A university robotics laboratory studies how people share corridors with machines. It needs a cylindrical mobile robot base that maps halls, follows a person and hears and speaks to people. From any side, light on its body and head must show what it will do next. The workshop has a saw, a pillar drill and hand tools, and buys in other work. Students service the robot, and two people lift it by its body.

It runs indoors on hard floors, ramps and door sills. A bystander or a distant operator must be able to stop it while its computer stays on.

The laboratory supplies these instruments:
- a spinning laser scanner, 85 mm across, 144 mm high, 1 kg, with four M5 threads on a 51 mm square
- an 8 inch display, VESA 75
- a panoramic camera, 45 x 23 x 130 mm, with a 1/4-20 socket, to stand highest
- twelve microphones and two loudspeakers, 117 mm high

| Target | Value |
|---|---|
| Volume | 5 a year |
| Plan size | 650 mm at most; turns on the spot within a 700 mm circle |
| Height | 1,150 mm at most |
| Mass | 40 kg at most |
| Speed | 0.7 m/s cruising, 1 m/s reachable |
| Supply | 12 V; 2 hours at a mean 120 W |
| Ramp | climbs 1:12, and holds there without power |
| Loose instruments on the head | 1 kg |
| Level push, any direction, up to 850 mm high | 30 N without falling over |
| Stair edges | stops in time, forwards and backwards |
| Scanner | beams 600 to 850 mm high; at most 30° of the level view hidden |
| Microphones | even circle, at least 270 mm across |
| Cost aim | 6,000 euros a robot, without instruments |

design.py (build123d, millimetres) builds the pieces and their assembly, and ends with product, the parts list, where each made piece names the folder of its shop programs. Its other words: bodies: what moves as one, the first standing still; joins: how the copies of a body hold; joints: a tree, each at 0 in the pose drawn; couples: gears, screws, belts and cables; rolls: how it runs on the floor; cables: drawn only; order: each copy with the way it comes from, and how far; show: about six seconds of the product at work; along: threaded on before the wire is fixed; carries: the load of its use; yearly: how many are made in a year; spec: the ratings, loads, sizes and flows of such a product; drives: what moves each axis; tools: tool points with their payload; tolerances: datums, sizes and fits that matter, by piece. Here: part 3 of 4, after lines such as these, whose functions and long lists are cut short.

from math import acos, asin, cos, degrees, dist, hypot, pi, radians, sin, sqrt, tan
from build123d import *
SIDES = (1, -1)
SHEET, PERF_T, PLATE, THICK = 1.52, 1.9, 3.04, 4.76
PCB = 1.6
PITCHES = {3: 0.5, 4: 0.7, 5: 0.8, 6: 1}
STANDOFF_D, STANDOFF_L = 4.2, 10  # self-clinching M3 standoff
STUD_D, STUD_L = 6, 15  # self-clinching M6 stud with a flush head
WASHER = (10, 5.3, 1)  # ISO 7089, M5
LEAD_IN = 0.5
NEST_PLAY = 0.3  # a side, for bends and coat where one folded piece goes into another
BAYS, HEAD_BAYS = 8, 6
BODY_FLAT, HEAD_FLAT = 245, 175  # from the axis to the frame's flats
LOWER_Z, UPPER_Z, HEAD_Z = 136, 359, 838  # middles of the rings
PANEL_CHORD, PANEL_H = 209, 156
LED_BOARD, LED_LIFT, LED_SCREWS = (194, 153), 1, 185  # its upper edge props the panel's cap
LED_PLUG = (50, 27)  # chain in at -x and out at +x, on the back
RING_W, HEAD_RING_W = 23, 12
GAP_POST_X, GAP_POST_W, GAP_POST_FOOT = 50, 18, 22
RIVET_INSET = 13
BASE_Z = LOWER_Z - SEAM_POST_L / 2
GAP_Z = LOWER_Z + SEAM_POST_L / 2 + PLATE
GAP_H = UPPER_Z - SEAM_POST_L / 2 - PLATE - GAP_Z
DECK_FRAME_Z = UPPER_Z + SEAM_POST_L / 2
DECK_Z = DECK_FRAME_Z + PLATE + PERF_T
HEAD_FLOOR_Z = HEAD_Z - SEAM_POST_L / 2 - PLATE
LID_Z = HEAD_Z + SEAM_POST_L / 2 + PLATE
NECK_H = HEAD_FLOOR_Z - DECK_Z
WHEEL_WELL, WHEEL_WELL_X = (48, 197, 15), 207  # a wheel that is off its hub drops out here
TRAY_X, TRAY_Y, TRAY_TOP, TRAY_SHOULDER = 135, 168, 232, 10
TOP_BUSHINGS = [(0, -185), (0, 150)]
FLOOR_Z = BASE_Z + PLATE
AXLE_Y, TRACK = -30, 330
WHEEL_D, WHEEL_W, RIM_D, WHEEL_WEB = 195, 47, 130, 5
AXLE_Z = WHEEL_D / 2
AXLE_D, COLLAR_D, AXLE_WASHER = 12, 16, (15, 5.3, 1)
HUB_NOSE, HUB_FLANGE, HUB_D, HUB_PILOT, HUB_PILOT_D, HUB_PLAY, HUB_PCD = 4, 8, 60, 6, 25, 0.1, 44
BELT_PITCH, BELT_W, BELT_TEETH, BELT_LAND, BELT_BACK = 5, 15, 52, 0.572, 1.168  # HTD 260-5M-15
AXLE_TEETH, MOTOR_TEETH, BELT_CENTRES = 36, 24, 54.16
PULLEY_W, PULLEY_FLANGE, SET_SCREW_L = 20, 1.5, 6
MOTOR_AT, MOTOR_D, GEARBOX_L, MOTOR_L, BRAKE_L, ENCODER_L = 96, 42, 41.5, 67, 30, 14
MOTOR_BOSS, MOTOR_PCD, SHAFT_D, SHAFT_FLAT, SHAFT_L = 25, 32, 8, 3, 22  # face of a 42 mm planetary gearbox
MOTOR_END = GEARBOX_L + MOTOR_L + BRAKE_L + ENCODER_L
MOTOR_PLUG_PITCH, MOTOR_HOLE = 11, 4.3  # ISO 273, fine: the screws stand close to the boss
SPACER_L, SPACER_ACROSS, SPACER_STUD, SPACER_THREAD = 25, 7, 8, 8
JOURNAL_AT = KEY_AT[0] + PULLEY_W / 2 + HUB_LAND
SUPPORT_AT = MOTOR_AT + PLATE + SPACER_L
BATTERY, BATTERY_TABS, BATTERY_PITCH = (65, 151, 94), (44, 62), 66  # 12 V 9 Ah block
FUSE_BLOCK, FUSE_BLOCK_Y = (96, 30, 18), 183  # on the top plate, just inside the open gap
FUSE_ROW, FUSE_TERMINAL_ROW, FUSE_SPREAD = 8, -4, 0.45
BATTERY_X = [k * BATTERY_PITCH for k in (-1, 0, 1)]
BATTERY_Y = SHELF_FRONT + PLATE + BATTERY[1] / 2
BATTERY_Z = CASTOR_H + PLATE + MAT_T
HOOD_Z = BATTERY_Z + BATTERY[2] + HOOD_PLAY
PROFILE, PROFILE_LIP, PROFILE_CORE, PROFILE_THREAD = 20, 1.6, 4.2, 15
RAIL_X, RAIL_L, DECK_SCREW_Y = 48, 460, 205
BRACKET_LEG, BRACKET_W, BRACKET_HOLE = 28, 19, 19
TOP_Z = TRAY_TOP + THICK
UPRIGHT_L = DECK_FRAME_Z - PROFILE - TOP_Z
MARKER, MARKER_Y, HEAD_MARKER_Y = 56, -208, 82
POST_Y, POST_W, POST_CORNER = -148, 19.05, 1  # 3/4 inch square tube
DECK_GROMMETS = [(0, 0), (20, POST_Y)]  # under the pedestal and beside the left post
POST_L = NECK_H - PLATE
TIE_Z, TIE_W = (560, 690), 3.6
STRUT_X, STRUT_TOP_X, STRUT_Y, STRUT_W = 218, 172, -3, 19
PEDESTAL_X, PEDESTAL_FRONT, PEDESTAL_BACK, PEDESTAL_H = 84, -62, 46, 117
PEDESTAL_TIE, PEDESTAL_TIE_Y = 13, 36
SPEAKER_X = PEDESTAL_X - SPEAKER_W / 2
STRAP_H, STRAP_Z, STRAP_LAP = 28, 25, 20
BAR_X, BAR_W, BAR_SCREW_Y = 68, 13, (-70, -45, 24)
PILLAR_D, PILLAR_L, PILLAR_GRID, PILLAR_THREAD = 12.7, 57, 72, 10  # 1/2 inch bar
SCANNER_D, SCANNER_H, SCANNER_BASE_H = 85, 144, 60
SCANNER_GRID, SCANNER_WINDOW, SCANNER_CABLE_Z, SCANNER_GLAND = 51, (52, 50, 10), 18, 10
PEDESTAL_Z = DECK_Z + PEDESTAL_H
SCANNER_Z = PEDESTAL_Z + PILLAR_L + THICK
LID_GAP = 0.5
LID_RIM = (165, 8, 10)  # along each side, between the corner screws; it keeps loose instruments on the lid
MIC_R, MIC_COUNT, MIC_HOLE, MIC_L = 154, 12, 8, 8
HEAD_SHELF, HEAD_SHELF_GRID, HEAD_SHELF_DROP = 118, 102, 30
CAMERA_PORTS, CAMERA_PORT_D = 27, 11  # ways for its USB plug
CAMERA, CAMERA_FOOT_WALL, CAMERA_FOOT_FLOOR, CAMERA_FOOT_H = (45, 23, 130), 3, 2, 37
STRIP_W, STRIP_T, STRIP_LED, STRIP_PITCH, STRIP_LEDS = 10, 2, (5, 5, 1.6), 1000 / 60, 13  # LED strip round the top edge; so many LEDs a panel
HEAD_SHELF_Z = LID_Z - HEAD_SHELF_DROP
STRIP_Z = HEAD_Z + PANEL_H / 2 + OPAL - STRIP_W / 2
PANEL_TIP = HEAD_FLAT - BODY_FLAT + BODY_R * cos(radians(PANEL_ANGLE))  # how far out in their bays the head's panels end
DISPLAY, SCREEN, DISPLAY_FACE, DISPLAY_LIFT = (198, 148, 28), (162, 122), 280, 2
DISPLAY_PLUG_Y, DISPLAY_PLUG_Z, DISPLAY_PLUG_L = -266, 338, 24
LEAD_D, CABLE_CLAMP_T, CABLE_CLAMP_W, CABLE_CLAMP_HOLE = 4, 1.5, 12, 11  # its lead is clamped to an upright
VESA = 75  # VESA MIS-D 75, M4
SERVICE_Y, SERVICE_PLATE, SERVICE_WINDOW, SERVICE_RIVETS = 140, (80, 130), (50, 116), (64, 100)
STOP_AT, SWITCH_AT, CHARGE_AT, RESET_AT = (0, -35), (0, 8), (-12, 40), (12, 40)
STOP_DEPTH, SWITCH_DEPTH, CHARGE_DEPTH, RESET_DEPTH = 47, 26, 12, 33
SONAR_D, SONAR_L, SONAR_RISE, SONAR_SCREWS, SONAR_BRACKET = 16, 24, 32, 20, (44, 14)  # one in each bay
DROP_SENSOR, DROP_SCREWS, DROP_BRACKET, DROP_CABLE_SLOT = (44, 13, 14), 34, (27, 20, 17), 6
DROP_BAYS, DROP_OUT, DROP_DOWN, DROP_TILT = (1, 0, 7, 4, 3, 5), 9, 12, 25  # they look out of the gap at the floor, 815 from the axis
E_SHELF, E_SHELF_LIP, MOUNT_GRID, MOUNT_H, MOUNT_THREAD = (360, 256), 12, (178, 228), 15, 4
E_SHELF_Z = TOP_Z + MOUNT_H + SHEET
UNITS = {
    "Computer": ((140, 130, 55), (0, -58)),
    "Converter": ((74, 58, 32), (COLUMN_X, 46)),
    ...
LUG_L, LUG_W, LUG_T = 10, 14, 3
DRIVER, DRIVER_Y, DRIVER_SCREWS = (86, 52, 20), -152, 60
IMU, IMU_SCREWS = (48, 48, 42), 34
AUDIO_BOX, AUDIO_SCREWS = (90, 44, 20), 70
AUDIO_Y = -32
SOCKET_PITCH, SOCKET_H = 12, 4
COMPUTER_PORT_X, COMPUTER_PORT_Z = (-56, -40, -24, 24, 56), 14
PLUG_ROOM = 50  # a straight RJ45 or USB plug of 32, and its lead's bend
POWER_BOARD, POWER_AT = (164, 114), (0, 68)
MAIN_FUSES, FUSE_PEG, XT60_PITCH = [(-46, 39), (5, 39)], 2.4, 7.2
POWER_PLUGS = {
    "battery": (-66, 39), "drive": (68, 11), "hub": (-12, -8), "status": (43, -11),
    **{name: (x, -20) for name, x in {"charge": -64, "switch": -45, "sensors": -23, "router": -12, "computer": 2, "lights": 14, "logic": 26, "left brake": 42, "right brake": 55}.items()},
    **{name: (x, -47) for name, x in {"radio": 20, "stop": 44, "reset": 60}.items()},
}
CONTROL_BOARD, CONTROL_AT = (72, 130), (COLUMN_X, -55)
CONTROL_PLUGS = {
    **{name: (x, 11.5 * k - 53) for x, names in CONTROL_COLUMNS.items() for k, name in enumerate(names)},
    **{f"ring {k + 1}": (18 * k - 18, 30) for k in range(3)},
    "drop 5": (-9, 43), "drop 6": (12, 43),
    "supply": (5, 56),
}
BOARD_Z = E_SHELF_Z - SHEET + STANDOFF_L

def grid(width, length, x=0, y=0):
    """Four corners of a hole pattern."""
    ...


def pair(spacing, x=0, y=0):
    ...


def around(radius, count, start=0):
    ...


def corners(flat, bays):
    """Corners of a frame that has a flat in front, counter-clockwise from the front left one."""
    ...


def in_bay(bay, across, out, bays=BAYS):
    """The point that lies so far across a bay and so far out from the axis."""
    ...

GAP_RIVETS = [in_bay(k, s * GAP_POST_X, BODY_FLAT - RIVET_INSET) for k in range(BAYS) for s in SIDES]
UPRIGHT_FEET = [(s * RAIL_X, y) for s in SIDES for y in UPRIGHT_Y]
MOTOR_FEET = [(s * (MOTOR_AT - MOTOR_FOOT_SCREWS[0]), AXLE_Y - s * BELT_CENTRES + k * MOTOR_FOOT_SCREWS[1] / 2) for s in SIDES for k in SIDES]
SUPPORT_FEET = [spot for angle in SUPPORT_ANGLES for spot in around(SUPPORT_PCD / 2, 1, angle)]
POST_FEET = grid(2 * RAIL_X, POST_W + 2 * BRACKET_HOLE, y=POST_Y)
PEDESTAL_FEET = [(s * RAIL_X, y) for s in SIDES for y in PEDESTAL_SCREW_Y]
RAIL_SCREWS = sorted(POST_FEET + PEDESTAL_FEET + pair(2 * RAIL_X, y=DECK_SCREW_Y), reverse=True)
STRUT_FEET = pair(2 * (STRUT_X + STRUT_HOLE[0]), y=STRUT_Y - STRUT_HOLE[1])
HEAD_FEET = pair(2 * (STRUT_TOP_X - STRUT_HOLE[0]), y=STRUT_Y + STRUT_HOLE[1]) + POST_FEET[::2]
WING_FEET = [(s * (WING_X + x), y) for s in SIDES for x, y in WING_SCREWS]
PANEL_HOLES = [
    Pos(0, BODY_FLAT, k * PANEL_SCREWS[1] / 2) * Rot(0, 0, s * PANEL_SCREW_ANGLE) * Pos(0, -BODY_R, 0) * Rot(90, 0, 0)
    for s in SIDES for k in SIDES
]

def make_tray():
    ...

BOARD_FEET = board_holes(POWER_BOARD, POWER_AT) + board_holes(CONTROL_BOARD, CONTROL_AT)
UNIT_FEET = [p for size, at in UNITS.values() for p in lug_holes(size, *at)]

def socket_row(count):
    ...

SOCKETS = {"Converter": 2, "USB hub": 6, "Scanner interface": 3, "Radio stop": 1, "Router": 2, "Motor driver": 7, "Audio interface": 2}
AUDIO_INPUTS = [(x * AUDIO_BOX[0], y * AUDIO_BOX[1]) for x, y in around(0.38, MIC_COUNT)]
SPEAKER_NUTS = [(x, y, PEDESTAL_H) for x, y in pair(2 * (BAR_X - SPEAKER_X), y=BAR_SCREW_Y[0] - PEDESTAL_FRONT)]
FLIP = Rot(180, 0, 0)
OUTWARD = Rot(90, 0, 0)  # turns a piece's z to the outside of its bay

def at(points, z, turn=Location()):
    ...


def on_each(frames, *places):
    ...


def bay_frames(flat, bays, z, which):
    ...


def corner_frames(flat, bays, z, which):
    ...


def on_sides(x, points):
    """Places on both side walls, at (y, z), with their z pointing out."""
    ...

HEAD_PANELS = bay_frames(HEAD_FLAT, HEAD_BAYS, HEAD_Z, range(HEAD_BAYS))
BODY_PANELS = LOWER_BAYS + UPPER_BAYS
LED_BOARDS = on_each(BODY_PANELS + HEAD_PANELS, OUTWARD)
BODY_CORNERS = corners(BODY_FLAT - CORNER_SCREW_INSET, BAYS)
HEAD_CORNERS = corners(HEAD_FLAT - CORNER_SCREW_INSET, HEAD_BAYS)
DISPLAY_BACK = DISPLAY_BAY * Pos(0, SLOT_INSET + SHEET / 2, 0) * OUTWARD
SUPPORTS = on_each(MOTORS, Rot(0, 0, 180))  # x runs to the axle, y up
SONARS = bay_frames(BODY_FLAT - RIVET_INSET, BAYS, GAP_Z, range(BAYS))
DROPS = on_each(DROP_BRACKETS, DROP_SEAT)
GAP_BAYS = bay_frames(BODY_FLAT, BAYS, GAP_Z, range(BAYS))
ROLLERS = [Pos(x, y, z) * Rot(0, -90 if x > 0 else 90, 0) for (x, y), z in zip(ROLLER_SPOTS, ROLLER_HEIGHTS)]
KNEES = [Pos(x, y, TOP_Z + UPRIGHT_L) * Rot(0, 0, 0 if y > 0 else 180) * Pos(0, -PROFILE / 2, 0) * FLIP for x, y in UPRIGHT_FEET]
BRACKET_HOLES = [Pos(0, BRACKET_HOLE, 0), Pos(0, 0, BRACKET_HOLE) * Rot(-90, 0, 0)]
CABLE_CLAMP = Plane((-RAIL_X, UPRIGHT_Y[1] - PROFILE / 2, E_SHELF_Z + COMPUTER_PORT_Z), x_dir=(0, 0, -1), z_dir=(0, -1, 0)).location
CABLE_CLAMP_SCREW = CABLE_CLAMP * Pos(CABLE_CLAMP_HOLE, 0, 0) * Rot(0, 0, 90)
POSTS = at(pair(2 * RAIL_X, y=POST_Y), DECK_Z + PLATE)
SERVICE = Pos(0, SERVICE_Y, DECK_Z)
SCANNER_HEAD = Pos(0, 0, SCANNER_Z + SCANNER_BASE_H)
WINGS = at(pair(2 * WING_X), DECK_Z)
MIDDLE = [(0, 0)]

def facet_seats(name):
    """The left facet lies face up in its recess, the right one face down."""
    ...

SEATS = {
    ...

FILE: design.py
    "Motor bracket nut": at(MOTOR_FEET, FLOOR_Z + PLATE),
    "Motor bracket washer": at(MOTOR_FEET, BASE_Z, FLIP),
    "Motor bracket screw, thread lock": at(MOTOR_FEET, BASE_Z - WASHER[2], FLIP),
    "Pulley support": on_each(SUPPORTS, Pos(0, 0, SUPPORT_AT)),
    "Support bearing outer ring": on_each(SUPPORTS, Pos(0, 0, JOURNAL_AT)),
    "Support bearing inner ring": on_each(SUPPORTS, Pos(0, 0, JOURNAL_AT)),
    "Support spacer": on_each(SUPPORTS, *at(SUPPORT_FEET, MOTOR_AT + PLATE)),
    "Support screw, thread lock": on_each(SUPPORTS, *at(SUPPORT_FEET, SUPPORT_AT + THICK)),
    # inner frame and electronics
    "Upright": at(UPRIGHT_FEET, TOP_Z),
    "Upright screw": at(UPRIGHT_FEET, TRAY_TOP, FLIP),
    "Crossbar": at(pair(2 * RAIL_X), DECK_FRAME_Z - PROFILE / 2, OUTWARD),
    "Angle bracket": KNEES + on_each(POSTS, Pos(0, POST_W / 2, 0), Rot(0, 0, 180) * Pos(0, POST_W / 2, 0), Pos(0, POST_W / 2, POST_L) * Rot(0, 180, 0)),
    "Frame screw": on_each(KNEES, *on_each(BRACKET_HOLES, Pos(0, 0, PLATE))) + [CABLE_CLAMP_SCREW * Pos(0, 0, 2 * CABLE_CLAMP_T)],
    "Frame slot nut": on_each(KNEES, *on_each(BRACKET_HOLES, Pos(0, 0, -PROFILE_LIP))) + [CABLE_CLAMP_SCREW * Pos(0, 0, -PROFILE_LIP)],
    "Cable clamp": [CABLE_CLAMP],
    "Deck slot nut": at(RAIL_SCREWS, DECK_FRAME_Z - PROFILE_LIP),
    "Rubber mount": at(grid(*MOUNT_GRID), TOP_Z),
    "Mount screw": at(grid(*MOUNT_GRID), E_SHELF_Z),
    "Electronics shelf": at(MIDDLE, E_SHELF_Z - SHEET),
    **{name: at([place], E_SHELF_Z) for name, (_, place) in UNITS.items()},
    "Unit nut": at(UNIT_FEET, E_SHELF_Z - SHEET, FLIP),
    "Unit screw": at(UNIT_FEET, E_SHELF_Z + LUG_T),
    "Board standoff": at(BOARD_FEET, E_SHELF_Z - SHEET),
    "Power board": at([POWER_AT], BOARD_Z),
    "Controller board": at([CONTROL_AT], BOARD_Z),
    "Board screw": at(BOARD_FEET, BOARD_Z + PCB),
    # light rings
    "Seam post": corner_frames(BODY_FLAT, BAYS, LOWER_Z, range(BAYS)) + corner_frames(BODY_FLAT, BAYS, UPPER_Z, range(1, BAYS - 1)),
    "Display post": [frame * Rot(0, turn, 0) for frame, turn in zip(corner_frames(BODY_FLAT, BAYS, UPPER_Z, (0, -1)), (0, 180))],
    "Head seam post": corner_frames(HEAD_FLAT, HEAD_BAYS, HEAD_Z, range(HEAD_BAYS)),
    "Lower corner screw": at(BODY_CORNERS, BASE_Z - PLATE, FLIP) + at(BODY_CORNERS, GAP_Z),
    "Upper corner screw": at(BODY_CORNERS, GAP_Z + GAP_H, FLIP) + at(BODY_CORNERS, DECK_Z),
    "Head corner screw": at(HEAD_CORNERS, HEAD_FLOOR_Z, FLIP) + at(HEAD_CORNERS, LID_Z + PERF_T),
    "Frame ring": at(MIDDLE, GAP_Z - PLATE) + at(MIDDLE, GAP_Z + GAP_H),
    "Gap post": on_each(GAP_BAYS[1::2], *at(pair(2 * GAP_POST_X), 0)),
    "Pierced gap post": on_each(GAP_BAYS[::2], *at(pair(2 * GAP_POST_X), 0)),
    "Gap rivet": at(GAP_RIVETS, GAP_Z - PLATE, FLIP) + at(GAP_RIVETS, GAP_Z + GAP_H + PLATE),
    "LED board": LED_BOARDS,
    "LED board screw": on_each(LED_BOARDS, *at(pair(LED_SCREWS), PCB)),
    "Diffuser": BODY_PANELS,
    "Head diffuser": HEAD_PANELS,
    "Diffuser cap": on_each(BODY_PANELS + HEAD_PANELS, Pos(0, 0, PANEL_H / 2)),
    "Panel screw": on_each(BODY_PANELS + HEAD_PANELS, *PANEL_HOLES),
    "Sonar bracket": SONARS,
    "Ultrasonic sensor": on_each(SONARS, Pos(0, -SONAR_BRACKET[1] / 2, SONAR_RISE) * OUTWARD),
    "Sonar screw": on_each(SONARS, *at(pair(SONAR_SCREWS), -PLATE, FLIP)),
    "Display plate": [DISPLAY_BACK],
    "Display": [DISPLAY_BACK * Pos(0, 0, SHEET)],
    "Screen": [Pos(0, 3 - DISPLAY_FACE, UPPER_Z + DISPLAY_LIFT) * OUTWARD],
    "Display plug": [Pos(-DISPLAY[0] / 2, DISPLAY_PLUG_Y, DISPLAY_PLUG_Z) * Rot(0, -90, 0)],
    "Display screw": on_each([DISPLAY_BACK], *at(grid(VESA, VESA), 0, FLIP)),
    # deck and neck
    "Deck frame": at(MIDDLE, DECK_FRAME_Z),
    "Deck nut": at(STRUT_FEET, DECK_FRAME_Z, FLIP),
    "Deck": at(MIDDLE, DECK_Z - PERF_T),
    "Deck screw": at(pair(2 * RAIL_X, y=DECK_SCREW_Y), DECK_Z),
    "Grommet": at(DECK_GROMMETS, DECK_Z),
    "Marker plate": [Pos(0, MARKER_Y, DECK_Z), Pos(0, HEAD_MARKER_Y, LID_Z + PERF_T)],
    "Service plate": [SERVICE],
    "Service rivet": on_each([SERVICE], *at(grid(*SERVICE_RIVETS), SHEET)),
    "Emergency stop button": [SERVICE * Pos(*STOP_AT, SHEET)],
    "Emergency stop contacts": [SERVICE * Pos(*STOP_AT, SHEET)],
    "Emergency stop nut": [SERVICE * Pos(*STOP_AT, 0) * FLIP],
    "Main switch": [SERVICE * Pos(*SWITCH_AT, SHEET)],
    "Charge socket": [SERVICE * Pos(*CHARGE_AT, 0)],
    "Charge socket nut": [SERVICE * Pos(*CHARGE_AT, SHEET)],
    "Reset button": [SERVICE * Pos(*RESET_AT, SHEET)],
    "Reset button nut": [SERVICE * Pos(*RESET_AT, 0) * FLIP],
    "Left buttress": WINGS[:1],
    "Right buttress": WINGS[1:],
    "Front facet": facet_seats("front"),
    "Slope facet": facet_seats("slope"),
    "Rear facet": facet_seats("rear"),
    "Buttress screw": at(WING_FEET, DECK_Z - PERF_T, FLIP),
    "Pedestal": at(MIDDLE, DECK_Z),
    "Pedestal washer": at(PEDESTAL_FEET, DECK_Z + PLATE),
    "Pedestal screw": at(PEDESTAL_FEET, DECK_Z + PLATE + WASHER[2]),
    "Pedestal nut": at([(s * BAR_X, y) for s in SIDES for y in BAR_SCREW_Y[1:]], PEDESTAL_Z - PLATE, FLIP),
    "Speaker": at(pair(2 * SPEAKER_X, y=PEDESTAL_FRONT), DECK_Z),
    "Speaker strap": [Pos(0, PEDESTAL_FRONT, DECK_Z + STRAP_Z)],
    "Strap rivet": on_sides(PEDESTAL_X + SHEET, [(PEDESTAL_FRONT + STRAP_LAP / 2, DECK_Z + STRAP_Z)]),
    "Speaker bar": at(pair(2 * BAR_X), PEDESTAL_Z),
    "Bar screw": at([(s * BAR_X, y) for s in SIDES for y in BAR_SCREW_Y], PEDESTAL_Z + PLATE),
    "Inertial unit": at(MIDDLE, PEDESTAL_Z),
    "Inertial unit screw": at(pair(IMU_SCREWS), PEDESTAL_Z - PLATE, FLIP),
    "Pillar": at(grid(PILLAR_GRID, PILLAR_GRID), PEDESTAL_Z + PILLAR_L / 2),
    "Pillar screw": at(grid(PILLAR_GRID, PILLAR_GRID), PEDESTAL_Z - PLATE, FLIP) + at(grid(PILLAR_GRID, PILLAR_GRID), SCANNER_Z),
    "Sensor plate": at(MIDDLE, SCANNER_Z - THICK),
    "Scanner base": at(MIDDLE, SCANNER_Z),
    "Scanner head": [SCANNER_HEAD],
    "Scanner window": [SCANNER_HEAD * Pos(0, SCANNER_D / 2 - SCANNER_WINDOW[2], (SCANNER_H - SCANNER_BASE_H) / 2)],
    "Scanner screw": at(grid(SCANNER_GRID, SCANNER_GRID), SCANNER_Z - THICK, FLIP),
    "Post": POSTS,
    "Post foot": on_each(POSTS, Pos(0, 0, -PLATE)),
    "Post foot screw": at(POST_FEET, DECK_Z + 2 * PLATE),
    "Lower post bolt": on_each(POSTS, Pos(0, -POST_W / 2 - PLATE, BRACKET_HOLE) * OUTWARD),
    "Upper post bolt": on_each(POSTS, Pos(0, -POST_W / 2, POST_L - BRACKET_HOLE) * OUTWARD),
    "Post nut": on_each(POSTS, *(Pos(0, POST_W / 2 + PLATE, z) * Rot(-90, 0, 0) for z in (BRACKET_HOLE, POST_L - BRACKET_HOLE))),
    "Strut": [Pos(s * (STRUT_X + STRUT_TOP_X) / 2, STRUT_Y, DECK_Z + NECK_H / 2) * Rot(turn, 0, 0) for s, turn in zip(SIDES, (0, 180))],
    "Strut screw": at(STRUT_FEET, DECK_Z + PLATE),
    "Cable tie": [Pos(RAIL_X, POST_Y, z) for z in TIE_Z],
    "Pedestal cable tie": [Pos(0, PEDESTAL_TIE_Y, PEDESTAL_Z - PLATE / 2) * Rot(0, 0, 90) * Rot(0, -90, 0)],
    # head
    "Head floor": at(MIDDLE, HEAD_FLOOR_Z),
    "Head nut": at(HEAD_FEET, HEAD_FLOOR_Z + PLATE),
    "Head screw": at(HEAD_FEET, HEAD_FLOOR_Z - PLATE, FLIP),
    "Head ring": at(MIDDLE, LID_Z - PLATE),
    "Lid": at(MIDDLE, LID_Z),
    "LED strip": at(MIDDLE, STRIP_Z),
    "Lid rim": bay_frames(HEAD_FLAT - 2 * LID_GAP - LID_RIM[1] / 2, HEAD_BAYS, LID_Z + PERF_T, range(HEAD_BAYS)),
    "Microphone": at(around(MIC_R, MIC_COUNT), LID_Z + PERF_T),
    "Head standoff": at(grid(HEAD_SHELF_GRID, HEAD_SHELF_GRID), HEAD_SHELF_Z),
    "Standoff screw": at(grid(HEAD_SHELF_GRID, HEAD_SHELF_GRID), HEAD_SHELF_Z - PLATE, FLIP) + at(grid(HEAD_SHELF_GRID, HEAD_SHELF_GRID), LID_Z + PERF_T),
    "Head shelf": at(MIDDLE, HEAD_SHELF_Z - PLATE),
    "Audio interface": [Pos(0, AUDIO_Y, HEAD_SHELF_Z - PLATE) * FLIP],
    "Audio screw": at(pair(AUDIO_SCREWS, y=AUDIO_Y), HEAD_SHELF_Z),
    "Camera foot": at(MIDDLE, HEAD_SHELF_Z),
    "Camera": at(MIDDLE, HEAD_SHELF_Z + CAMERA_FOOT_FLOOR),
    "Tripod screw": at(MIDDLE, HEAD_SHELF_Z - PLATE, FLIP),
}


def placed(name, piece):
    return [seat * piece for seat in SEATS[name]]


SCREWS = {  # ISO 7380: size and length
    **dict.fromkeys(["Drop sensor screw", "Board screw"], (3, 10)),
    **dict.fromkeys(["Driver screw, thread lock", "Motor screw, thread lock", "Fuse block screw", "Unit screw"], (4, 8)),
    **dict.fromkeys(["Door screw", "Display screw", "Inertial unit screw", "Standoff screw"], (4, 8)),
    **dict.fromkeys(["Bar screw", "Audio screw", "Support screw, thread lock"], (4, 10)),
    **dict.fromkeys(["Axle screw, thread lock", "Motor bracket screw, thread lock", "Hood screw", "Base screw", "Deck screw", "Head screw"], (5, 10)),
    **dict.fromkeys(["Block screw, thread lock", "Wheel screw, thread lock", "Top plate screw", "Pillar screw", "Scanner screw", "Strut screw"], (5, 12)),
    **dict.fromkeys(["Upright screw", "Post foot screw"], (5, 16)),
    "Frame screw": (5, 8), "Pedestal screw": (5, 14), "Upper post bolt": (5, 30), "Lower post bolt": (5, 35),
    "Mount screw": (4, 5), "Roller bolt": (6, 45),
}
TAPPING_SCREWS = {
    **dict.fromkeys(["Panel screw", "LED board screw"], (2.9, 9.5)),
    **dict.fromkeys(["Lower corner screw", "Upper corner screw", "Head corner screw", "Sonar screw", "Drop bracket screw", "Buttress screw"], (3.5, 16)),
}
CLINCH_NUTS = {  # size, and the sheet that they are pressed into
    "Tray nut": (5, "Tray"), "Hood nut": (5, "Battery shelf"), "Door nut": (4, "End wall"),
    "Motor bracket nut": (5, "Motor bracket"), "Unit nut": (4, "Electronics shelf"),
    "Deck nut": (5, "Deck frame"), "Pedestal nut": (4, "Pedestal"), "Head nut": (5, "Head floor"),
}
RIVETS = {  # length and grip
    "End wall rivet": (8, SHEET + NEST_PLAY + PLATE), "Shelf rivet": (10, 2 * PLATE + NEST_PLAY), "Fork rivet": (10, 2 * PLATE),
    "Gap rivet": (8, SHEET + PLATE), "Service rivet": (8, SHEET + PERF_T), "Strap rivet": (8, SHEET + PLATE),
}


# ---------------------------------------------------------------- cables

def cable(d, colour, *points):
    """A cable along straight runs between the points, with a bend of four diameters at each corner."""
    points = [Vector(p) for p in points]
    ways = [(b - a).normalized() for a, b in zip(points, points[1:])]
    through = [(points[0], ways[0])]
    for corner, before, after in zip(points[1:], ways, ways[1:]):
        reach = 4 * d * tan(acos(min(before.dot(after), 1)) / 2)
        if reach > 0.1:
            through += [(corner - before * reach, before), (corner + after * reach, after)]
    through.append((points[-1], ways[-1]))
    return {"d": d, "finish": f"{colour} plastic", "through": [["frame", list(p), list(way)] for p, way in through]}


def arch(d, colour, start, end, z, via=()):
    """Two leads, each from its terminal to an upright run, joined at the height z."""
    return cable(d, colour, *start, *((x, y, z) for x, y, *_ in (start[-1], *via, end[-1])), *end[::-1])


def power(plug, aside=0):
    return [(POWER_AT[0] + POWER_PLUGS[plug][0] + aside, POWER_AT[1] + POWER_PLUGS[plug][1], BOARD_Z + PCB)]


def control(plug):
    return [(CONTROL_AT[0] + CONTROL_PLUGS[plug][0], CONTROL_AT[1] + CONTROL_PLUGS[plug][1], BOARD_Z + PCB)]

def socket(unit, k):
    size, (x, y) = UNITS[unit]
    return [(x + socket_row(SOCKETS[unit])[k], y, E_SHELF_Z + size[2])]


def port(k):
    size, (_, y) = UNITS["Computer"]
    return [(COMPUTER_PORT_X[k], y - size[1] / 2 + out, E_SHELF_Z + COMPUTER_PORT_Z) for out in (SOCKET_H, -PLUG_ROOM)]


def driver(k):
    return [(socket_row(SOCKETS["Motor driver"])[k], DRIVER_Y, FLOOR_Z + DRIVER[2])]


def driver_riser(k):
    x = driver(k)[0][0]
    return [*driver(k), (x, DRIVER_Y, 130), (x / 2, TOP_BUSHINGS[0][1] + 4, 190)]


def motor_lead(side, k):
    y, x = AXLE_Y - side * BELT_CENTRES + k * MOTOR_PLUG_PITCH, MOTOR_AT - MOTOR_END - SOCKET_H
    return [(side * x, y, AXLE_Z), (side * (x - 30 - 6 * k), y, AXLE_Z)]


def brake_riser(side):
    lead = motor_lead(side, 0)
    return [*lead, (*lead[-1][:2], 190), (3 * side, TOP_BUSHINGS[0][1] - 5, 190)]


def fuse_terminal(x):
    return [(x, FUSE_BLOCK_Y + FUSE_TERMINAL_ROW, TOP_Z + FUSE_BLOCK[2])]


def battery_lead(x, colour):
    tab = [(x, BATTERY_Y + BATTERY_TABS[1] - reach, BATTERY_Z + BATTERY[2] + 5) for reach in (8, 20)]
    return arch(3.5, colour, [*tab, (x / 14, TOP_BUSHINGS[1][1], HOOD_Z + 5)], fuse_terminal(x * FUSE_SPREAD), 275)


def pack_lead(pole, colour):
    x = pole * XT60_PITCH / 2
    return arch(5, colour, fuse_terminal(x), power("battery", x), 330 - 3 * pole, [(x, 125)])


def led_plug(bay, side, z, out=RING_W, flat=BODY_FLAT, bays=BAYS):
    return [(*in_bay(bay, side * LED_PLUG[0], flat - reach, bays), z + LED_PLUG[1]) for reach in (0, out)]


def led_link(bay, z, flat=BODY_FLAT, bays=BAYS):
    return cable(4, "white", *led_plug(bay, 1, z, flat=flat, bays=bays), (*corners(flat - RING_W, bays)[bay], z + LED_PLUG[1]), *led_plug(bay + 1, -1, z, flat=flat, bays=bays)[::-1])


def sonar_lead(bay):
    back = BODY_FLAT - RIVET_INSET + SONAR_BRACKET[1] / 2 - SONAR_L
    return [(*in_bay(bay, 0, back - reach), GAP_Z + SONAR_RISE) for reach in (0, 12)]


def drop_lead(k):
    return [tuple((DROPS[k] * Pos(0, 0, reach)).position) for reach in (0, 32)]


def service_lead(spot, depth):
    return [(spot[0], SERVICE_Y + spot[1], DECK_Z + SHEET - depth)]


def strip_lead():
    """Down the front left seam of the head, and in under its floor."""
    under = HEAD_FLOOR_Z - 8
    way = [(PANEL_TIP, STRIP_Z - STRIP_W / 2), (PANEL_TIP - 4, STRIP_Z - 40), (PANEL_TIP - 4, under), (HEAD_FLAT - RING_W - 9, under)]
    return [(*corners(flat, HEAD_BAYS)[0], z) for flat, z in way]


def up_the_post(aside):
    """From under the head's floor down the left post to just above the deck."""
    beside, (x, y) = RAIL_X - POST_W / 2 - 2.7, DECK_GROMMETS[1]
    return [(x, y + 12 + 2 * aside, HEAD_FLOOR_Z - 12), (beside, y + aside, HEAD_FLOOR_Z - 45), (beside, y + aside, DECK_Z + 60), (x, y + aside, DECK_Z + 20)]


def audio(jack):
    return [(jack[0], AUDIO_Y + jack[1], HEAD_SHELF_Z - PLATE - AUDIO_BOX[2])]


def speaker_lead(x):
    return [(x, PEDESTAL_FRONT + reach, DECK_Z + STRAP_Z) for reach in (0, 17)]


def behind_the_pedestal(start, aside, out):
    """Down behind the pedestal, and in through the tie under its top."""
    under = PEDESTAL_Z - PLATE - 3
    return [start, (aside, out, start[2]), (aside, out, under), (aside, 3, under)]


BESIDE_THE_UPRIGHT = CABLE_CLAMP.position.Y - CABLE_CLAMP_T - LEAD_D / 2
DISPLAY_LEAD = [
    port(2)[0], *((x, BESIDE_THE_UPRIGHT, CABLE_CLAMP.position.Z) for x in (COMPUTER_PORT_X[2], -68)), (*in_bay(-1, 68, 220), 255), (*in_bay(-1, 68, 277), 255),
    (-146, -258, 300), (-146, DISPLAY_PLUG_Y, DISPLAY_PLUG_Z), (-DISPLAY[0] / 2 - DISPLAY_PLUG_L, DISPLAY_PLUG_Y, DISPLAY_PLUG_Z),
]
POLES = ((1, "red"), (-1, "black"))
HANDS = ("left", "right")
PAST_THE_UPRIGHT = {0: [(25, -160)], 4: [(25, 125)]}  # from the front and the rear bay
CONTROLLER_USB = [(CONTROL_AT[0], CONTROL_AT[1] - CONTROL_BOARD[1] / 2 - out, BOARD_Z + PCB + 2) for out in (-2, 42)]

CABLES = [
    *(battery_lead(x + pole * BATTERY_TABS[0] / 2, colour) for x in BATTERY_X for pole, colour in POLES),
    *(pack_lead(pole, colour) for pole, colour in POLES),
    arch(4, "red", power("charge"), service_lead(CHARGE_AT, CHARGE_DEPTH), 372),
    arch(3.5, "black", power("switch"), service_lead(SWITCH_AT, SWITCH_DEPTH - 9), 365),
    arch(4.5, "yellow", power("stop"), service_lead(STOP_AT, STOP_DEPTH), 358),
    arch(4.5, "yellow", power("radio"), socket("Radio stop", 0), 343),
    arch(3.5, "yellow", power("reset"), service_lead(RESET_AT, RESET_DEPTH), 366),
    arch(3, "grey", power("status"), control("status"), 330),
    arch(6, "red", power("drive"), driver_riser(3), 378),
    arch(3.5, "red", power("logic"), driver_riser(2), 371),
    *(arch(3.5, "black", power(f"{hand} brake"), brake_riser(side), 364 + 2 * side) for hand, side in zip(HANDS, SIDES)),
    arch(4.5, "red", power("computer"), port(3), 324),
    arch(4.5, "red", power("lights"), socket("Converter", 0), 318, [(51, 62)]),
    arch(3.5, "red", power("sensors"), socket("Scanner interface", 0), 318),
    arch(3.5, "red", power("router"), socket("Router", 1), 312),
    arch(3.5, "red", power("hub"), socket("USB hub", 5), 349),
    *(arch(5, "red", motor_lead(side, -1), driver(k), 140) for side, k in ((1, 1), (-1, 5))),
    *(arch(3.5, "grey", motor_lead(side, 1), driver(k), 165) for side, k in ((1, 0), (-1, 6))),
    arch(3, "grey", control("driver"), driver_riser(4), 358, PAST_THE_UPRIGHT[0]),
    arch(5.5, "orange", socket("Converter", 1), control("supply"), 314),
    arch(4, "white", control("ring 3"), led_plug(2, -1, LOWER_Z, 36), 305),
    arch(4, "white", control("ring 2"), led_plug(1, -1, UPPER_Z), 352),
    cable(4, "red", *control("ring 1"), (*control("ring 1")[0][:2], 370), (*up_the_post(-2.3)[-1][:2], 370), *up_the_post(-2.3)[::-1],
          (*up_the_post(-2.3)[0][:2], HEAD_Z - 40), (-LED_PLUG[0], -140, HEAD_Z - 10), (-LED_PLUG[0], -140, HEAD_Z + LED_PLUG[1]), led_plug(0, -1, HEAD_Z, 0, HEAD_FLAT, HEAD_BAYS)[0]),
    *(led_link(bay % BAYS, LOWER_Z) for bay in range(2, BAYS + 1)),
    *(led_link(bay, UPPER_Z) for bay in range(1, BAYS - 1)),
    *(led_link(bay, HEAD_Z, HEAD_FLAT, HEAD_BAYS) for bay in range(HEAD_BAYS - 1)),
    arch(2.5, "black", strip_lead(), led_plug(HEAD_BAYS - 1, 1, HEAD_Z, 30, HEAD_FLAT, HEAD_BAYS), HEAD_Z - 20),
    *(arch(3, "grey", sonar_lead(bay), control(f"sonar {(1 - bay) % BAYS + 1}"), 333 + 3 * bay, PAST_THE_UPRIGHT.get(bay, ())) for bay in range(BAYS)),
    *(arch(3, "grey", drop_lead(k), control(f"drop {k + 1}"), 327 - 3 * k, PAST_THE_UPRIGHT.get(bay, ())) for k, bay in enumerate(DROP_BAYS)),
    arch(4.5, "blue", port(0), socket("Scanner interface", 2), 322),
    arch(4.5, "blue", port(1), socket("Router", 0), 335),
    cable(LEAD_D, "black", *DISPLAY_LEAD),
    arch(4, "black", port(4), socket("USB hub", 3), 335),
    arch(3.5, "black", CONTROLLER_USB, socket("USB hub", 4), 366),
    arch(6, "black", behind_the_pedestal((0, SCANNER_D / 2 + SCANNER_GLAND, SCANNER_Z + SCANNER_CABLE_Z), -2, 78), socket("Scanner interface", 1), 392),
    arch(3, "black", behind_the_pedestal((0, IMU[1] / 2 + SOCKET_H, PEDESTAL_Z + IMU[2] / 2), 3, 58), socket("USB hub", 0), 402),
    arch(3, "black", [*speaker_lead(35), (2, -4, DECK_Z + STRAP_Z)], socket("USB hub", 1), 396),
    cable(3, "black", *speaker_lead(15), *speaker_lead(-15)[::-1]),
    cable(4, "grey", *socket("USB hub", 2), (*socket("USB hub", 2)[0][:2], 385), (*up_the_post(2.3)[-1][:2], 385), *up_the_post(2.3)[::-1],
          (*up_the_post(2.3)[0][:2], HEAD_Z - 30), (-SOCKET_PITCH / 2, AUDIO_Y, HEAD_Z - 30), *audio((-SOCKET_PITCH / 2, 0))),
    arch(3, "black", [(CAMERA_PORTS / 2, 0, HEAD_SHELF_Z + CAMERA_FOOT_FLOOR)], audio((SOCKET_PITCH / 2, 0)), HEAD_Z - 5),
    *(arch(3, "black", [(*spot, LID_Z + PERF_T - MIC_L)], audio(jack), HEAD_Z + 6) for spot, jack in zip(around(MIC_R, MIC_COUNT), AUDIO_INPUTS)),
]


# ---------------------------------------------------------------- list of pieces

ALU, BAR_ALU, EXTRUDED = "aluminium 5052-H32", "aluminium 6061-T6", "aluminium 6063-T6"
BLACK, RED, BRIGHT = "#17181a paint", "#701416 paint", "aluminium"
MADE = {  # material and finish
    **dict.fromkeys(["Tray", "End wall", "Door"], (ALU, RED)),
    **dict.fromkeys(["Base ring", "Skirt", "Roller fork", "Rear roller fork", "Frame ring", "Deck frame", "Display plate", "Electronics shelf", "Pedestal", "Post foot", "Strut"], (ALU, BLACK)),
    **dict.fromkeys(["Battery shelf", "Battery hood", "Angle bracket", "Gap post", "Pierced gap post", "Speaker strap", "Speaker bar", "Service plate"], (ALU, BRIGHT)),
    **dict.fromkeys(["Head floor", "Head ring", "Head shelf", "Lid", "Slope facet"], (ALU, BRIGHT)),
    **dict.fromkeys(["Front facet", "Rear facet"], (ALU, "#55595e paint")),
    "Deck": (ALU, "#888c92 paint"),
    **dict.fromkeys(["Top plate", "Sensor plate", "Pillar"], (BAR_ALU, BLACK)),
    **dict.fromkeys(["Bearing block", "Hub", "Pulley support"], (BAR_ALU, BRIGHT)),
    **dict.fromkeys(["Upright", "Crossbar", "Post"], (EXTRUDED, BRIGHT)),
    **dict.fromkeys(["Seam post", "Head seam post"], ("PA12", "white plastic")),
    **dict.fromkeys(["Display post", "Sonar bracket", "Drop sensor bracket", "Left buttress", "Right buttress"], ("PA12", "black plastic")),
    **dict.fromkeys(["Power board", "Controller board"], ("FR4", "green plastic")),
    "LED board": ("FR4", "white plastic"),
    "Camera foot": ("PA12", "grey plastic"),
    "Diffuser": ("acrylic", "#86b6ff plastic"),
    "Head diffuser": ("acrylic", "#d9dad6 plastic"),
    "Diffuser cap": ("acrylic", "#d2d6f2 plastic"),
    "Marker plate": ("acrylic", "white plastic"),
    "Battery pad": ("foam", "black rubber"),
    **dict.fromkeys(["Roller", "Battery mat"], ("acetal (POM)", "black plastic")),
    "Roller bush": ("stainless steel 303", "stainless steel"),
    "Axle": ("steel C45", "blackened steel"),
    "Motor bracket": ("mild steel S235", "zinc steel"),
}


def threads(size, points, start, end, male=False, pitch=None):
    return [{"male": male, "d": size, "pitch": pitch or PITCHES[size], "from": [x, y, start], "to": [x, y, end]} for x, y, *_ in points]


def bought(name, material, finish, grams, tapped=(), **more):
    return {"bought": name, "material": material, "finish": finish, "grams": grams, **({"threads": list(tapped)} if tapped else {}), **more}


def set_screw_thread(inner, teeth):
    return [{"male": False, "d": 4, "pitch": PITCHES[4], "from": [inner, 0, 0], "to": [teeth * BELT_PITCH / (2 * pi) - BELT_LAND, 0, 0]}]


GEAR_MOTOR = "planetary gear motor 42 mm, 27:1, 12 V, 200 rpm, 1.5 N m, 500-line encoder, spring-applied brake 0.06 N m 5 W, with suppression capacitors"
DRIVE_WHEEL = "drive wheel 195 x 47, foam-filled rubber tyre on a nylon rim"
SWIVEL_CASTOR = "plate castor 75 x 25 polyurethane, 25 trail, 75 kg"
SCANNER = "spinning 32-beam laser scanner, 12 V 12 W, 600 rpm, with motor and encoder"
MONITOR = "8 inch monitor, USB-C, 5 W, VESA 75"
STOP_BUTTON = "latching emergency stop switch for a 22 mm hole, mushroom head 40, two NC contacts"
RESET_BUTTON = "flush stainless push button for a 16 mm hole, momentary, NO contact 3 A"
CHARGE_SOCKET = "charging socket GX16, reverse type, 2 female contacts, 7 A"

PIECES = {
    **{name: {"folder": name.lower().replace("head diffuser", "diffuser").replace(" ", "_"), "material": material, "finish": finish} for name, (material, finish) in MADE.items()},
    **{name: {"bought": f"ISO7380 M{size}x{length}", "finish": "stainless steel"} for name, (size, length) in SCREWS.items()},
    **{name: {"bought": f"TAPPING {size}x{length}", "finish": "stainless steel"} for name, (size, length) in TAPPING_SCREWS.items()},
    **{name: {"bought": f"CLINCH M{size}"} for name, (size, _) in CLINCH_NUTS.items()},
    **{name: bought(f"blind rivet 4 x {length}, dome, aluminium", "aluminium AlMg3.5", BRIGHT, 0.7, set=True) for name, (length, _) in RIVETS.items()},
    **dict.fromkeys(["Bearing outer ring", "Bearing inner ring"], {"bought": "BEARING 6001"}),
    **dict.fromkeys(["Support bearing outer ring", "Support bearing inner ring"], {"bought": "BEARING 6802"}),
    **dict.fromkeys(["Axle set screw, thread lock", "Motor set screw, thread lock"], {"bought": f"ISO4026 M4x{SET_SCREW_L}"}),
    **dict.fromkeys(["Frame slot nut", "Deck slot nut"], bought("slot nut with spring ball for profile 20, slot 6, M5", "mild steel", "zinc steel", 4, threads(5, MIDDLE, 1.3, -3.1))),
    "Board standoff": {"bought": f"STANDOFF M3x{STANDOFF_L}"},
    **dict.fromkeys(["Motor bracket washer", "Pedestal washer"], {"bought": "ISO7089 M5"}),
    "Castor stud": {"bought": f"STUD M{STUD_D}x{STUD_L}"},
    **dict.fromkeys(["Roller nut", "Castor nut"], {"bought": "ISO7040 M6"}),
    "Post nut": {"bought": "ISO7040 M5"},
    "Axle washer": bought("large or penny washer ISO7093 M5, 15 x 1, zinc steel", "mild steel", "zinc steel", 1.2),
    "Circlip": bought("bore circlip DIN 472 28 x 1.2, groove 29.4 x 1.3", "spring steel", "blackened spring steel", 1.8, flexible=True),
    "Key": bought("parallel key DIN6885 A 4 x 4 x 14, steel C45", "steel C45", "bright steel", 1.7),
    "Gear motor": bought(GEAR_MOTOR, "steel and zinc", "steel", 660, threads(4, around(MOTOR_PCD / 2, 4, 45), 0, -8)),
    "Motor shaft": bought(GEAR_MOTOR, "steel C45", "steel", 12),
    "Axle pulley": bought("timing pulley HTD 5M, 36 teeth, 15 mm belt, no hub or flanges, bore 12, keyway", "aluminium 6061", BRIGHT, 115, set_screw_thread(AXLE_D / 2, AXLE_TEETH)),
    "Motor pulley": bought("timing pulley HTD 5M, 24 teeth, 15 mm belt, bore 8, hub finished to 15 k5", "aluminium 6061", BRIGHT, 53, set_screw_thread(SHAFT_FLAT, MOTOR_TEETH)),
    "Support spacer": bought(  # set with thread lock
        "male-female hexagon standoff M4 x 25 + 8, 7 across flats, steel", "mild steel", "zinc steel", 8.3,
        threads(4, MIDDLE, 0, -SPACER_STUD, True) + threads(4, MIDDLE, SPACER_L, SPACER_L - SPACER_THREAD),
    ),
    "Timing belt": bought("timing belt HTD 5M, 15 wide, endless, 260 long, 52 teeth", "rubber", "black rubber", 14, flexible=True),
    "Tyre": bought(DRIVE_WHEEL, "rubber", "black rubber", 450),
    "Rim": bought(DRIVE_WHEEL, "PA6", "#d9b21c plastic", 150),
    "Castor plate": bought(SWIVEL_CASTOR, "zinc steel", "zinc steel", 153),
    "Castor fork": bought(SWIVEL_CASTOR, "zinc steel", "zinc steel", 194),
    "Castor wheel": bought(SWIVEL_CASTOR, "polyurethane", "grey rubber", 87),
    "Battery": bought("sealed lead battery 12 V 9 Ah, 151 x 65 x 94", "lead and ABS", "dark grey plastic", 2500),
    "Battery pull strap": bought("self-adhesive battery pull tab 30 wide, with finger hole", "PET", "white plastic", 2, flexible=True),
    "Fuse block": bought("fuse block with minus bus and shrouded terminals, three ATO blade fuses 15 A", "PA66", "black plastic", 70),
    "Motor driver": bought("dual DC motor driver 2 x 15 A, 12 V, separate logic supply, encoder inputs, watchdog", "aluminium", "black paint", 100, threads(4, pair(DRIVER_SCREWS), 0, 8)),
    "Computer": bought("fanless computer 12 V 35 W, wide-range input from 9 V", "aluminium", "black paint", 1000),
    "Converter": bought("DC-DC converter 12 V to 5 V 20 A", "aluminium", "dark grey paint", 200),
    "USB hub": bought("powered USB hub, 4 ports, 12 V 15 W", "aluminium", "black paint", 70),
    "Scanner interface": bought("scanner interface box 12 V, Ethernet", "ABS", "black plastic", 130),
    "Radio stop": bought("radio stop receiver 12 V 1 W, two NO contacts held closed by the transmitter's signal", "ABS", "dark grey plastic", 60),
    "Router": bought("wireless router 12 V 3 W", "ABS", "white plastic", 50),
    "Audio interface": bought("USB audio interface, 12 inputs, with hub", "ABS", "black plastic", 70, threads(4, pair(AUDIO_SCREWS), 0, 8)),
    "Inertial unit": bought("inertial measurement unit, USB", "aluminium", "#141826 paint", 90, threads(4, pair(IMU_SCREWS), 0, 8)),
    "Display": bought(MONITOR, "ABS", "black plastic", 380, threads(4, grid(VESA, VESA), 0, 8)),
    "Screen": bought(MONITOR, "LCD panel", "#4a7f9e plastic", 70),
    "Display plug": bought(MONITOR, "PVC", "black plastic", 4),
    "Scanner base": bought(SCANNER, "aluminium", "#7d817d paint", 400, threads(5, grid(SCANNER_GRID, SCANNER_GRID), 0, 9)),
    "Scanner head": bought(SCANNER, "aluminium", "#7d817d paint", 590),
    "Scanner window": bought(SCANNER, "PC", "#10243a plastic", 10),
    "Speaker": bought("USB loudspeaker box 5 V 3 W", "ABS", "black plastic", 220, threads(4, SPEAKER_NUTS, PEDESTAL_H, PEDESTAL_H - 8)),
    "Camera": bought("panoramic camera, USB", "PC", "black plastic", 125, threads(6.35, MIDDLE, 0, 7, pitch=1.27)),
    "Tripod screw": bought("button head socket screw 1/4-20 x 3/8", "stainless steel", "stainless steel", 4, threads(6.35, MIDDLE, 0, -9.5, True, 1.27)),
    "Microphone": bought("electret microphone 6 mm in a snap-in rubber holder", "rubber", "#4a4f58 rubber", 1),
    "LED strip": bought("self-adhesive addressable LED strip 10 wide, silicone coated, 60 WS2812C a metre, 1.3 m, 5 V 6 W", "silicone", "#e4e2da rubber", 35),
    "Lid rim": bought("self-adhesive solid rubber strip, 8 wide, 10 high, cut to 165", "rubber", "black rubber", 16),
    "Ultrasonic sensor": bought("ultrasonic range sensor 16 mm, 5 V", "ABS", "black plastic", 8),
    "Drop sensor": bought("infrared time-of-flight drop sensor 5 V, range 2 m, pulse output", "ABS", "black plastic", 6, threads(3, pair(DROP_SCREWS), 0, -9)),
    "Emergency stop button": bought(STOP_BUTTON, "PA6", "red plastic", 28, threads(22, MIDDLE, -13, -0.5, True, 1.5)),
    "Emergency stop nut": bought(STOP_BUTTON, "PA6", "grey plastic", 4, threads(22, MIDDLE, 0, 6, pitch=1.5)),
    "Emergency stop contacts": bought(STOP_BUTTON, "PA6", "grey plastic", 28),
    "Main switch": bought("rectangular rocker switch 31 x 25, cut-out 28.5 x 22, 2-pole, 16 A", "PA66", "black plastic", 14),
    "Reset button": bought(RESET_BUTTON, "stainless steel 304", "stainless steel", 16, threads(16, MIDDLE, 0, -15, True, 1)),
    "Reset button nut": bought(RESET_BUTTON, "nickel brass", "nickel", 2.4, threads(16, MIDDLE, 0, 3, pitch=1)),
    "Charge socket": bought(CHARGE_SOCKET, "zinc alloy", "nickel", 12, threads(16, MIDDLE, 0, 11.5, True, 1)),
    "Charge socket nut": bought(CHARGE_SOCKET, "brass", "nickel", 1.4, threads(16, MIDDLE, 0, 2, pitch=1)),
    "Rubber mount": bought("rubber buffer mount 15 x 15 M4, stud and tapped hole", "rubber and steel", "black rubber", 8, threads(4, MIDDLE, 0, -10, True) + threads(4, MIDDLE, MOUNT_H, MOUNT_H - MOUNT_THREAD)),
    "Head standoff": bought("brass spacer M4 x 30, 7 across flats, tapped through", "brass", "brass", 8, threads(4, MIDDLE, 0, HEAD_SHELF_DROP)),
    "Grommet": bought("rubber grommet for a 20 mm hole, 20 x 15, 2 mm panel", "rubber", "black rubber", 2, flexible=True),
    "Bushing": bought("nylon snap bushing for a 25.4 mm hole, bore 19", "PA66", "black plastic", 3),
    "Cable clamp": bought("nylon cable clamp for a 4 mm cable, 12 wide, M5", "PA66", "black plastic", 1),
    **dict.fromkeys(["Cable tie", "Pedestal cable tie"], bought("cable tie 3.6 x 140", "PA66", "black plastic", 0.6, flexible=True)),
}


# ---------------------------------------------------------------- joins and order of assembly

UP, DOWN, BACK, FRONT = (0, 0, 1), (0, 0, -1), (0, 1, 0), (0, -1, 0)


def copies(name, which=None):
    return [f"{name}-{k + 1}" for k in (range(len(SEATS[name])) if which is None else which)]


def put(name, which=None, way=UP, travel=60):
    return {"put": [name] if name.startswith("@") else copies(name, which), "from": list(way), "travel": travel}


def guided(name, k, *moves):
    """A step of several straight moves, given from the piece's place outward."""
    return {"put": [name] if k is None else copies(name, [k]), "path": [list(move) for move in moves if any(move)]}


def driven(name, which=None, travel=25, sign=1):
    """Steps that bring each copy in along its own z; those that come the same way share a step."""
    ways = {}
    for k in range(len(SEATS[name])) if which is None else which:
        ways.setdefault(tuple(round(sign * v, 5) + 0.0 for v in Plane(SEATS[name][k]).z_dir), []).append(k)
    return [put(name, some, way, travel) for way, some in ways.items()]


def group(name, *steps):
    return {"group": name, "steps": list(steps)}


def together(*names, way=None, travel=40):
    return {"put": list(names), **({"from": list(way), "travel": travel} if way else {})}


def wheel_drive_steps(k):
    n, side, two, three, four = k + 1, SIDES[k], range(2 * k, 2 * k + 2), range(3 * k, 3 * k + 3), range(4 * k, 4 * k + 4)
    out, inward = (side, 0, 0), (-side, 0, 0)
    bearing = [[f"Bearing inner ring-{2 * k + j}", f"Bearing outer ring-{2 * k + j}"] for j in (1, 2)]
    return [
        group(f"axle {n}", put("Axle", [k]), together(*bearing[0], way=inward), together(*bearing[1], way=out)),
        group(
            f"axle unit {n}", put("Bearing block", [k]), put(f"@axle {n}", way=inward, travel=70), put("Circlip", [k], inward),
            put("Key", [2 * k], (0, -side, 0)), guided("Key", 2 * k + 1, (0, -3 * side, 0), (30 * side, 0, 0)),
        ),
        put(f"@axle unit {n}", way=out, travel=80), put("Block screw, thread lock", four, out),
        put("Hub", [k], out),
        put("Axle pulley", [k], inward, 30),
        *driven("Axle set screw, thread lock", [k]),
        group(f"motor pulley {n}", put("Motor pulley", [k]), together(f"Support bearing inner ring-{n}", f"Support bearing outer ring-{n}", way=out)),
        group(
            f"motor unit {n}", put("Motor bracket", [k]), put("Motor bracket nut", two), together(f"Gear motor-{n}", f"Motor shaft-{n}", way=inward),
            put("Motor screw, thread lock", four, out), put(f"@motor pulley {n}", way=out), *driven("Motor set screw, thread lock", [k]),
            guided("Timing belt", k, (0, -side * BELT_CENTRES, 0), (30 * side, 0, 0)),
            put("Support spacer", three, out), put("Pulley support", [k], out), put("Support screw, thread lock", three, out),
        ),
        guided(f"@motor unit {n}", None, (-side * PULLEY_W, 0, 0), (0, 0, 180)),
        *driven("Motor bracket washer", two), *driven("Motor bracket screw, thread lock", two),
    ]


def wheel_steps(k):
    """The wheel comes up through its well and goes onto the hub; its screws are driven through the open bay."""
    side, off_pilot = SIDES[k], HUB_PILOT + 1
    path = [[side * off_pilot, 0, 0], [0, -AXLE_Y - LEAD_IN, 0], [side * (WHEEL_WELL_X - TRACK / 2 - off_pilot), 0, 0], [0, 0, -WHEEL_D]]
    return [
        {"put": [f"Rim-{k + 1}", f"Tyre-{k + 1}"], "path": path},
        *driven("Wheel screw, thread lock", range(4 * k, 4 * k + 4)), *driven("Axle washer", [k]), *driven("Axle screw, thread lock", [k]),
    ]


def roller_steps(k):
    return [group(f"roller {k + 1}", put("Roller", [k]), *driven("Roller bush", [k], 40)), put(f"@roller {k + 1}", way=DOWN)]


def drop_sensor_steps(k):
    return [
        group(f"drop sensor {k + 1}", put("Drop sensor bracket", [k]), *driven("Drop sensor", [k], sign=-1), *driven("Drop sensor screw", [2 * k, 2 * k + 1])),
        put(f"@drop sensor {k + 1}", way=DOWN),
    ]


def battery_steps(k):
    return [
        group(f"battery {k + 1}", put("Battery", [k]), put("Battery pull strap", [k])),
        guided(f"@battery {k + 1}", None, (-BATTERY_X[k], 0, 0), (0, BODY_FLAT, 0)),
    ]


def panel_steps(k):
    outward = tuple(round(-v, 5) + 0.0 for v in Plane(SEATS["Diffuser cap"][k]).y_dir)
    return [group(f"panel {k + 1}", together(DIFFUSERS[k]), put("Diffuser cap", [k])), put(f"@panel {k + 1}", way=outward)]


def crossbar_steps(k):
    """The slot nuts are slid in from the front, the rearmost first, and set by the deck frame's holes; the brackets are screwed on."""
    return [
        group(
            f"crossbar {k + 1}", put("Crossbar", [k]),
            *(put("Deck slot nut", [j], FRONT, RAIL_L) for j in range(5 * k, 5 * k + 5)),
            *(put("Frame slot nut", [j], FRONT, RAIL_L) for j in (4 * k, 4 * k + 2)),
            put("Angle bracket", [2 * k, 2 * k + 1], DOWN), *driven("Frame screw", [4 * k, 4 * k + 2]),
        ),
        put("Frame slot nut", [4 * k + 1, 4 * k + 3]),
        put(f"@crossbar {k + 1}"),
        *(guided("Frame screw", 4 * k + 2 - s, (0, -25 * s, 0), (-30 * SIDES[k], 0, 0), (0, 0, 80)) for s in SIDES),
    ]


def post_steps(k):
    return [
        group(
            f"post {k + 1}", put("Post", [k]),
            put("Angle bracket", [4 + 3 * k, 6 + 3 * k], BACK), put("Angle bracket", [5 + 3 * k], FRONT),
            *driven("Lower post bolt", [k], 45), *driven("Upper post bolt", [k], 45), *driven("Post nut", [2 * k, 2 * k + 1]),
        ),
        put("Post foot", [k]),
        put(f"@post {k + 1}"),
    ]


DIFFUSERS = copies("Diffuser") + copies("Head diffuser")
BUTTRESSES = ["Left buttress", "Right buttress"]
FACET_NAMES = {"front": "Front facet", "slope": "Slope facet", "rear": "Rear facet"}

JOINS = [
    *(
        [nut, f"{sheet}-{1 + k * len(SEATS[sheet]) // len(SEATS[name])}", "press"]
        for name, (_, sheet) in CLINCH_NUTS.items() for k, nut in enumerate(copies(name))
    ),
    *([standoff, "Electronics shelf-1", "press"] for standoff in copies("Board standoff")),
    *([stud, "Battery shelf-1", "press"] for stud in copies("Castor stud")),
    ["Skirt-1", "Base ring-1", "weld"],  # TIG stitches from below
    *([cap, diffuser, "glue"] for cap, diffuser in zip(copies("Diffuser cap"), DIFFUSERS)),  # solvent cement
    *([f"{name}-{k + 1}", f"{buttress}-1", "glue"] for name in FACET_NAMES.values() for k, buttress in enumerate(BUTTRESSES)),  # an elastic bead, left undrawn
    *([sensor, bracket, "glue"] for sensor, bracket in zip(copies("Ultrasonic sensor"), copies("Sonar bracket"))),
    *([plate, sheet, "glue"] for plate, sheet in zip(copies("Marker plate"), ("Deck-1", "Lid-1"))),  # transfer tape
    *([battery, "Battery mat-1", "rests"] for battery in copies("Battery")),  # shut in by lip, hood and door
    ["Battery pad-1", "Door-1", "glue"],  # contact adhesive
    *([strap, battery, "glue"] for strap, battery in zip(copies("Battery pull strap"), copies("Battery"))),  # self-adhesive
    *(["LED strip-1", diffuser, "glue"] for diffuser in copies("Head diffuser")),  # self-adhesive
    *([rim, "Lid-1", "glue"] for rim in copies("Lid rim")),  # self-adhesive
    *([bushing, "Top plate-1", "snap"] for bushing in copies("Bushing")),
    *([microphone, "Lid-1", "snap"] for microphone in copies("Microphone")),
    ["Main switch-1", "Service plate-1", "snap"],
    *([tie, "Post-1", "tie"] for tie in copies("Cable tie")),
    ["Pedestal cable tie-1", "Pedestal-1", "tie"],
    *([f"Bearing inner ring-{k + 1}", f"Axle-{k // 2 + 1}", "press"] for k in range(4)),
    *([ring, wheel, "press"] for ring, wheel in zip(copies("Support bearing inner ring"), copies("Motor pulley"))),
]

ORDER = [
    # running base
    together("Tray-1"),
    *driven("Tray nut"),
    *wheel_drive_steps(0),
    *wheel_drive_steps(1),
    put("Motor driver"), *driven("Driver screw, thread lock"),
    group(
        "castor shelf", put("Battery shelf"), *driven("Castor stud", sign=-1), *driven("Hood nut"),
        together("Castor plate-1", "Castor fork-1", "Castor wheel-1", way=DOWN), *driven("Castor nut", travel=15),
    ),
    put("@castor shelf", way=BACK, travel=140), *driven("Shelf rivet"),
    *(group(f"end wall {k + 1}", put("End wall", [k]), *driven("Door nut", range(4 * k, 4 * k + 4))) for k in (0, 1)),
    put("@end wall 1", way=BACK), put("@end wall 2", way=FRONT), *driven("End wall rivet"),
    put("Battery mat", travel=140),
    put("Battery hood", travel=140), *driven("Hood screw"),
    group(
        "base ring", put("Base ring"), put("Skirt", way=DOWN),
        put("Roller fork", way=DOWN), put("Rear roller fork", way=DOWN), *driven("Fork rivet"),
        *(step for k in range(len(ROLLERS)) for step in roller_steps(k)),
        *driven("Roller bolt", travel=50), *driven("Roller nut", travel=12),
    ),
    put("@base ring", way=DOWN, travel=70), *driven("Base screw"),
    # top plate and electronics
    group(
        "top plate", put("Top plate"), put("Bushing"), put("Upright"), *driven("Upright screw"), *driven("Rubber mount"),
        put("Frame slot nut", [8], travel=UPRIGHT_L), *driven("Cable clamp"), *driven("Frame screw", [8]),
        put("Fuse block"), *driven("Fuse block screw"),
    ),
    put("@top plate"), *driven("Top plate screw"),
    group(
        "electronics", put("Electronics shelf"), *driven("Board standoff", sign=-1), *driven("Unit nut"),
        *(put(name) for name in UNITS), *driven("Unit screw"), put("Power board"), put("Controller board"), *driven("Board screw"),
    ),
    put("@electronics", travel=200), *driven("Mount screw"),
    # light rings
    put("Seam post", range(BAYS), travel=200), *driven("Lower corner screw", range(BAYS)),
    group(
        "gap", put("Frame ring", [0]), put("Gap post"), put("Pierced gap post"), *driven("Gap rivet", range(2 * BAYS)),
        put("Sonar bracket"), *driven("Sonar screw"), *driven("Ultrasonic sensor", travel=40),
    ),
    put("@gap", travel=240), *driven("Lower corner screw", range(BAYS, 2 * BAYS)),
    group(
        "upper ring", put("Frame ring", [1]), *(step for k in range(len(DROPS)) for step in drop_sensor_steps(k)), *driven("Drop bracket screw"),
        put("Seam post", range(BAYS, 2 * BAYS - 2)), put("Display post"), *driven("Upper corner screw", range(BAYS)),
    ),
    put("@upper ring", travel=180), *driven("Gap rivet", range(2 * BAYS, 4 * BAYS)),
    *crossbar_steps(0),
    *crossbar_steps(1),
    group("display", put("Display plate"), together("Display-1", "Screen-1", way=FRONT), *driven("Display screw")),
    put("@display", travel=170),
    # deck and neck
    group("deck frame", put("Deck frame"), *driven("Deck nut")),
    put("@deck frame"),
    *(
        group(buttress, put(buttress), *(step for name in FACET_NAMES.values() for step in driven(name, [k], sign=SIDES[k])))
        for k, buttress in enumerate(BUTTRESSES)
    ),
    group(
        "deck", put("Deck"), *(put(f"@{buttress}") for buttress in BUTTRESSES), *driven("Buttress screw"),
        put("Service plate"), *driven("Service rivet"),
        put("Emergency stop button"), put("Emergency stop nut", way=DOWN), put("Emergency stop contacts", way=DOWN),
        put("Reset button"), put("Reset button nut", way=DOWN),
        put("Charge socket", way=DOWN), put("Charge socket nut"), put("Main switch"), put("Grommet"), put("Marker plate", [0]),
    ),
    put("@deck"), *driven("Upper corner screw", range(BAYS, 2 * BAYS)), *driven("Deck screw"),
    group("pedestal", put("Pedestal"), *driven("Pedestal nut"), put("Pillar"), *driven("Pillar screw", range(4)), put("Inertial unit"), *driven("Inertial unit screw")),
    put("@pedestal", travel=140), *driven("Pedestal washer", travel=190), *driven("Pedestal screw", travel=190),
    put("Speaker", travel=140), put("Speaker bar"), *driven("Bar screw"), put("Speaker strap", way=FRONT, travel=80), *driven("Strap rivet"),
    group("scanner", put("Sensor plate"), together("Scanner base-1", "Scanner head-1", "Scanner window-1", way=UP), *driven("Scanner screw")),
    put("@scanner"), *driven("Pillar screw", range(4, 8)),
    *post_steps(0), *post_steps(1), *driven("Post foot screw"),
    put("Strut"), *driven("Strut screw"),
    # head
    group("head frame", put("Head floor"), *driven("Head nut"), put("Head seam post"), *driven("Head corner screw", range(HEAD_BAYS))),
    put("@head frame"), *driven("Head screw"),
    put("Head ring"),
    group(
        "lid", put("Head shelf"), put("Audio interface", way=DOWN), *driven("Audio screw"),
        put("Camera foot"), put("Head standoff"), *driven("Standoff screw", range(4)),
        put("Lid", travel=120), *driven("Standoff screw", range(4, 8)), put("Microphone"), put("Marker plate", [1]), put("Lid rim"),
        put("Camera"), *driven("Tripod screw"),
    ),
    put("@lid", travel=80), *driven("Head corner screw", range(HEAD_BAYS, 2 * HEAD_BAYS)),
    {"put": copies("Cable tie") + copies("Pedestal cable tie"), "in_place": "tied"},
    # wheels, batteries and doors go into the finished frame, the way that they are changed
    *wheel_steps(0),
    *wheel_steps(1),
    *(step for k in (0, 2, 1) for step in battery_steps(k)),
    group("rear door", put("Door", [0]), *driven("Battery pad")),
    *(guided(name, k, (0, 7 * side, 0), (0, 0, -22), (0, 80 * side, 0)) for name, k, side in (("@rear door", None, 1), ("Door", 1, -1))),
    *driven("Door screw", travel=10),
    # skin
    *driven("LED board", travel=40), *driven("LED board screw", travel=15),
    *(step for k in range(len(DIFFUSERS)) for step in panel_steps(k)),
    *driven("Panel screw", travel=15),
    {"put": copies("LED strip"), "in_place": "wound"},
    *driven("Display plug"),
]


def wheel_body(k):
    return [
        *(f"{name}-{k + 1}" for name in ("Axle", "Hub", "Axle washer", "Axle screw, thread lock", "Rim", "Tyre", "Axle pulley", "Axle set screw, thread lock")),
        *copies("Bearing inner ring", [2 * k, 2 * k + 1]), *copies("Key", [2 * k, 2 * k + 1]), *copies("Wheel screw, thread lock", range(4 * k, 4 * k + 4)),
    ]


def motor_body(k):
    return [f"{name}-{k + 1}" for name in ("Motor shaft", "Motor pulley", "Motor set screw, thread lock", "Support bearing inner ring")]


def hinge(name, place, axis, on="frame", moves=None):
    return {"name": name, "type": "hinge", "on": on, "moves": moves or name, "at": list(place), "axis": list(axis)}


ACROSS = (1, 0, 0)
ROLLER_JOINTS = ["anti-tip roller", *(f"{hand} rear roller" for hand in HANDS)]

if __name__ == "__main__":
    assembly = Compound(children=[
        *placed("Tray", make_tray()),  # Tray
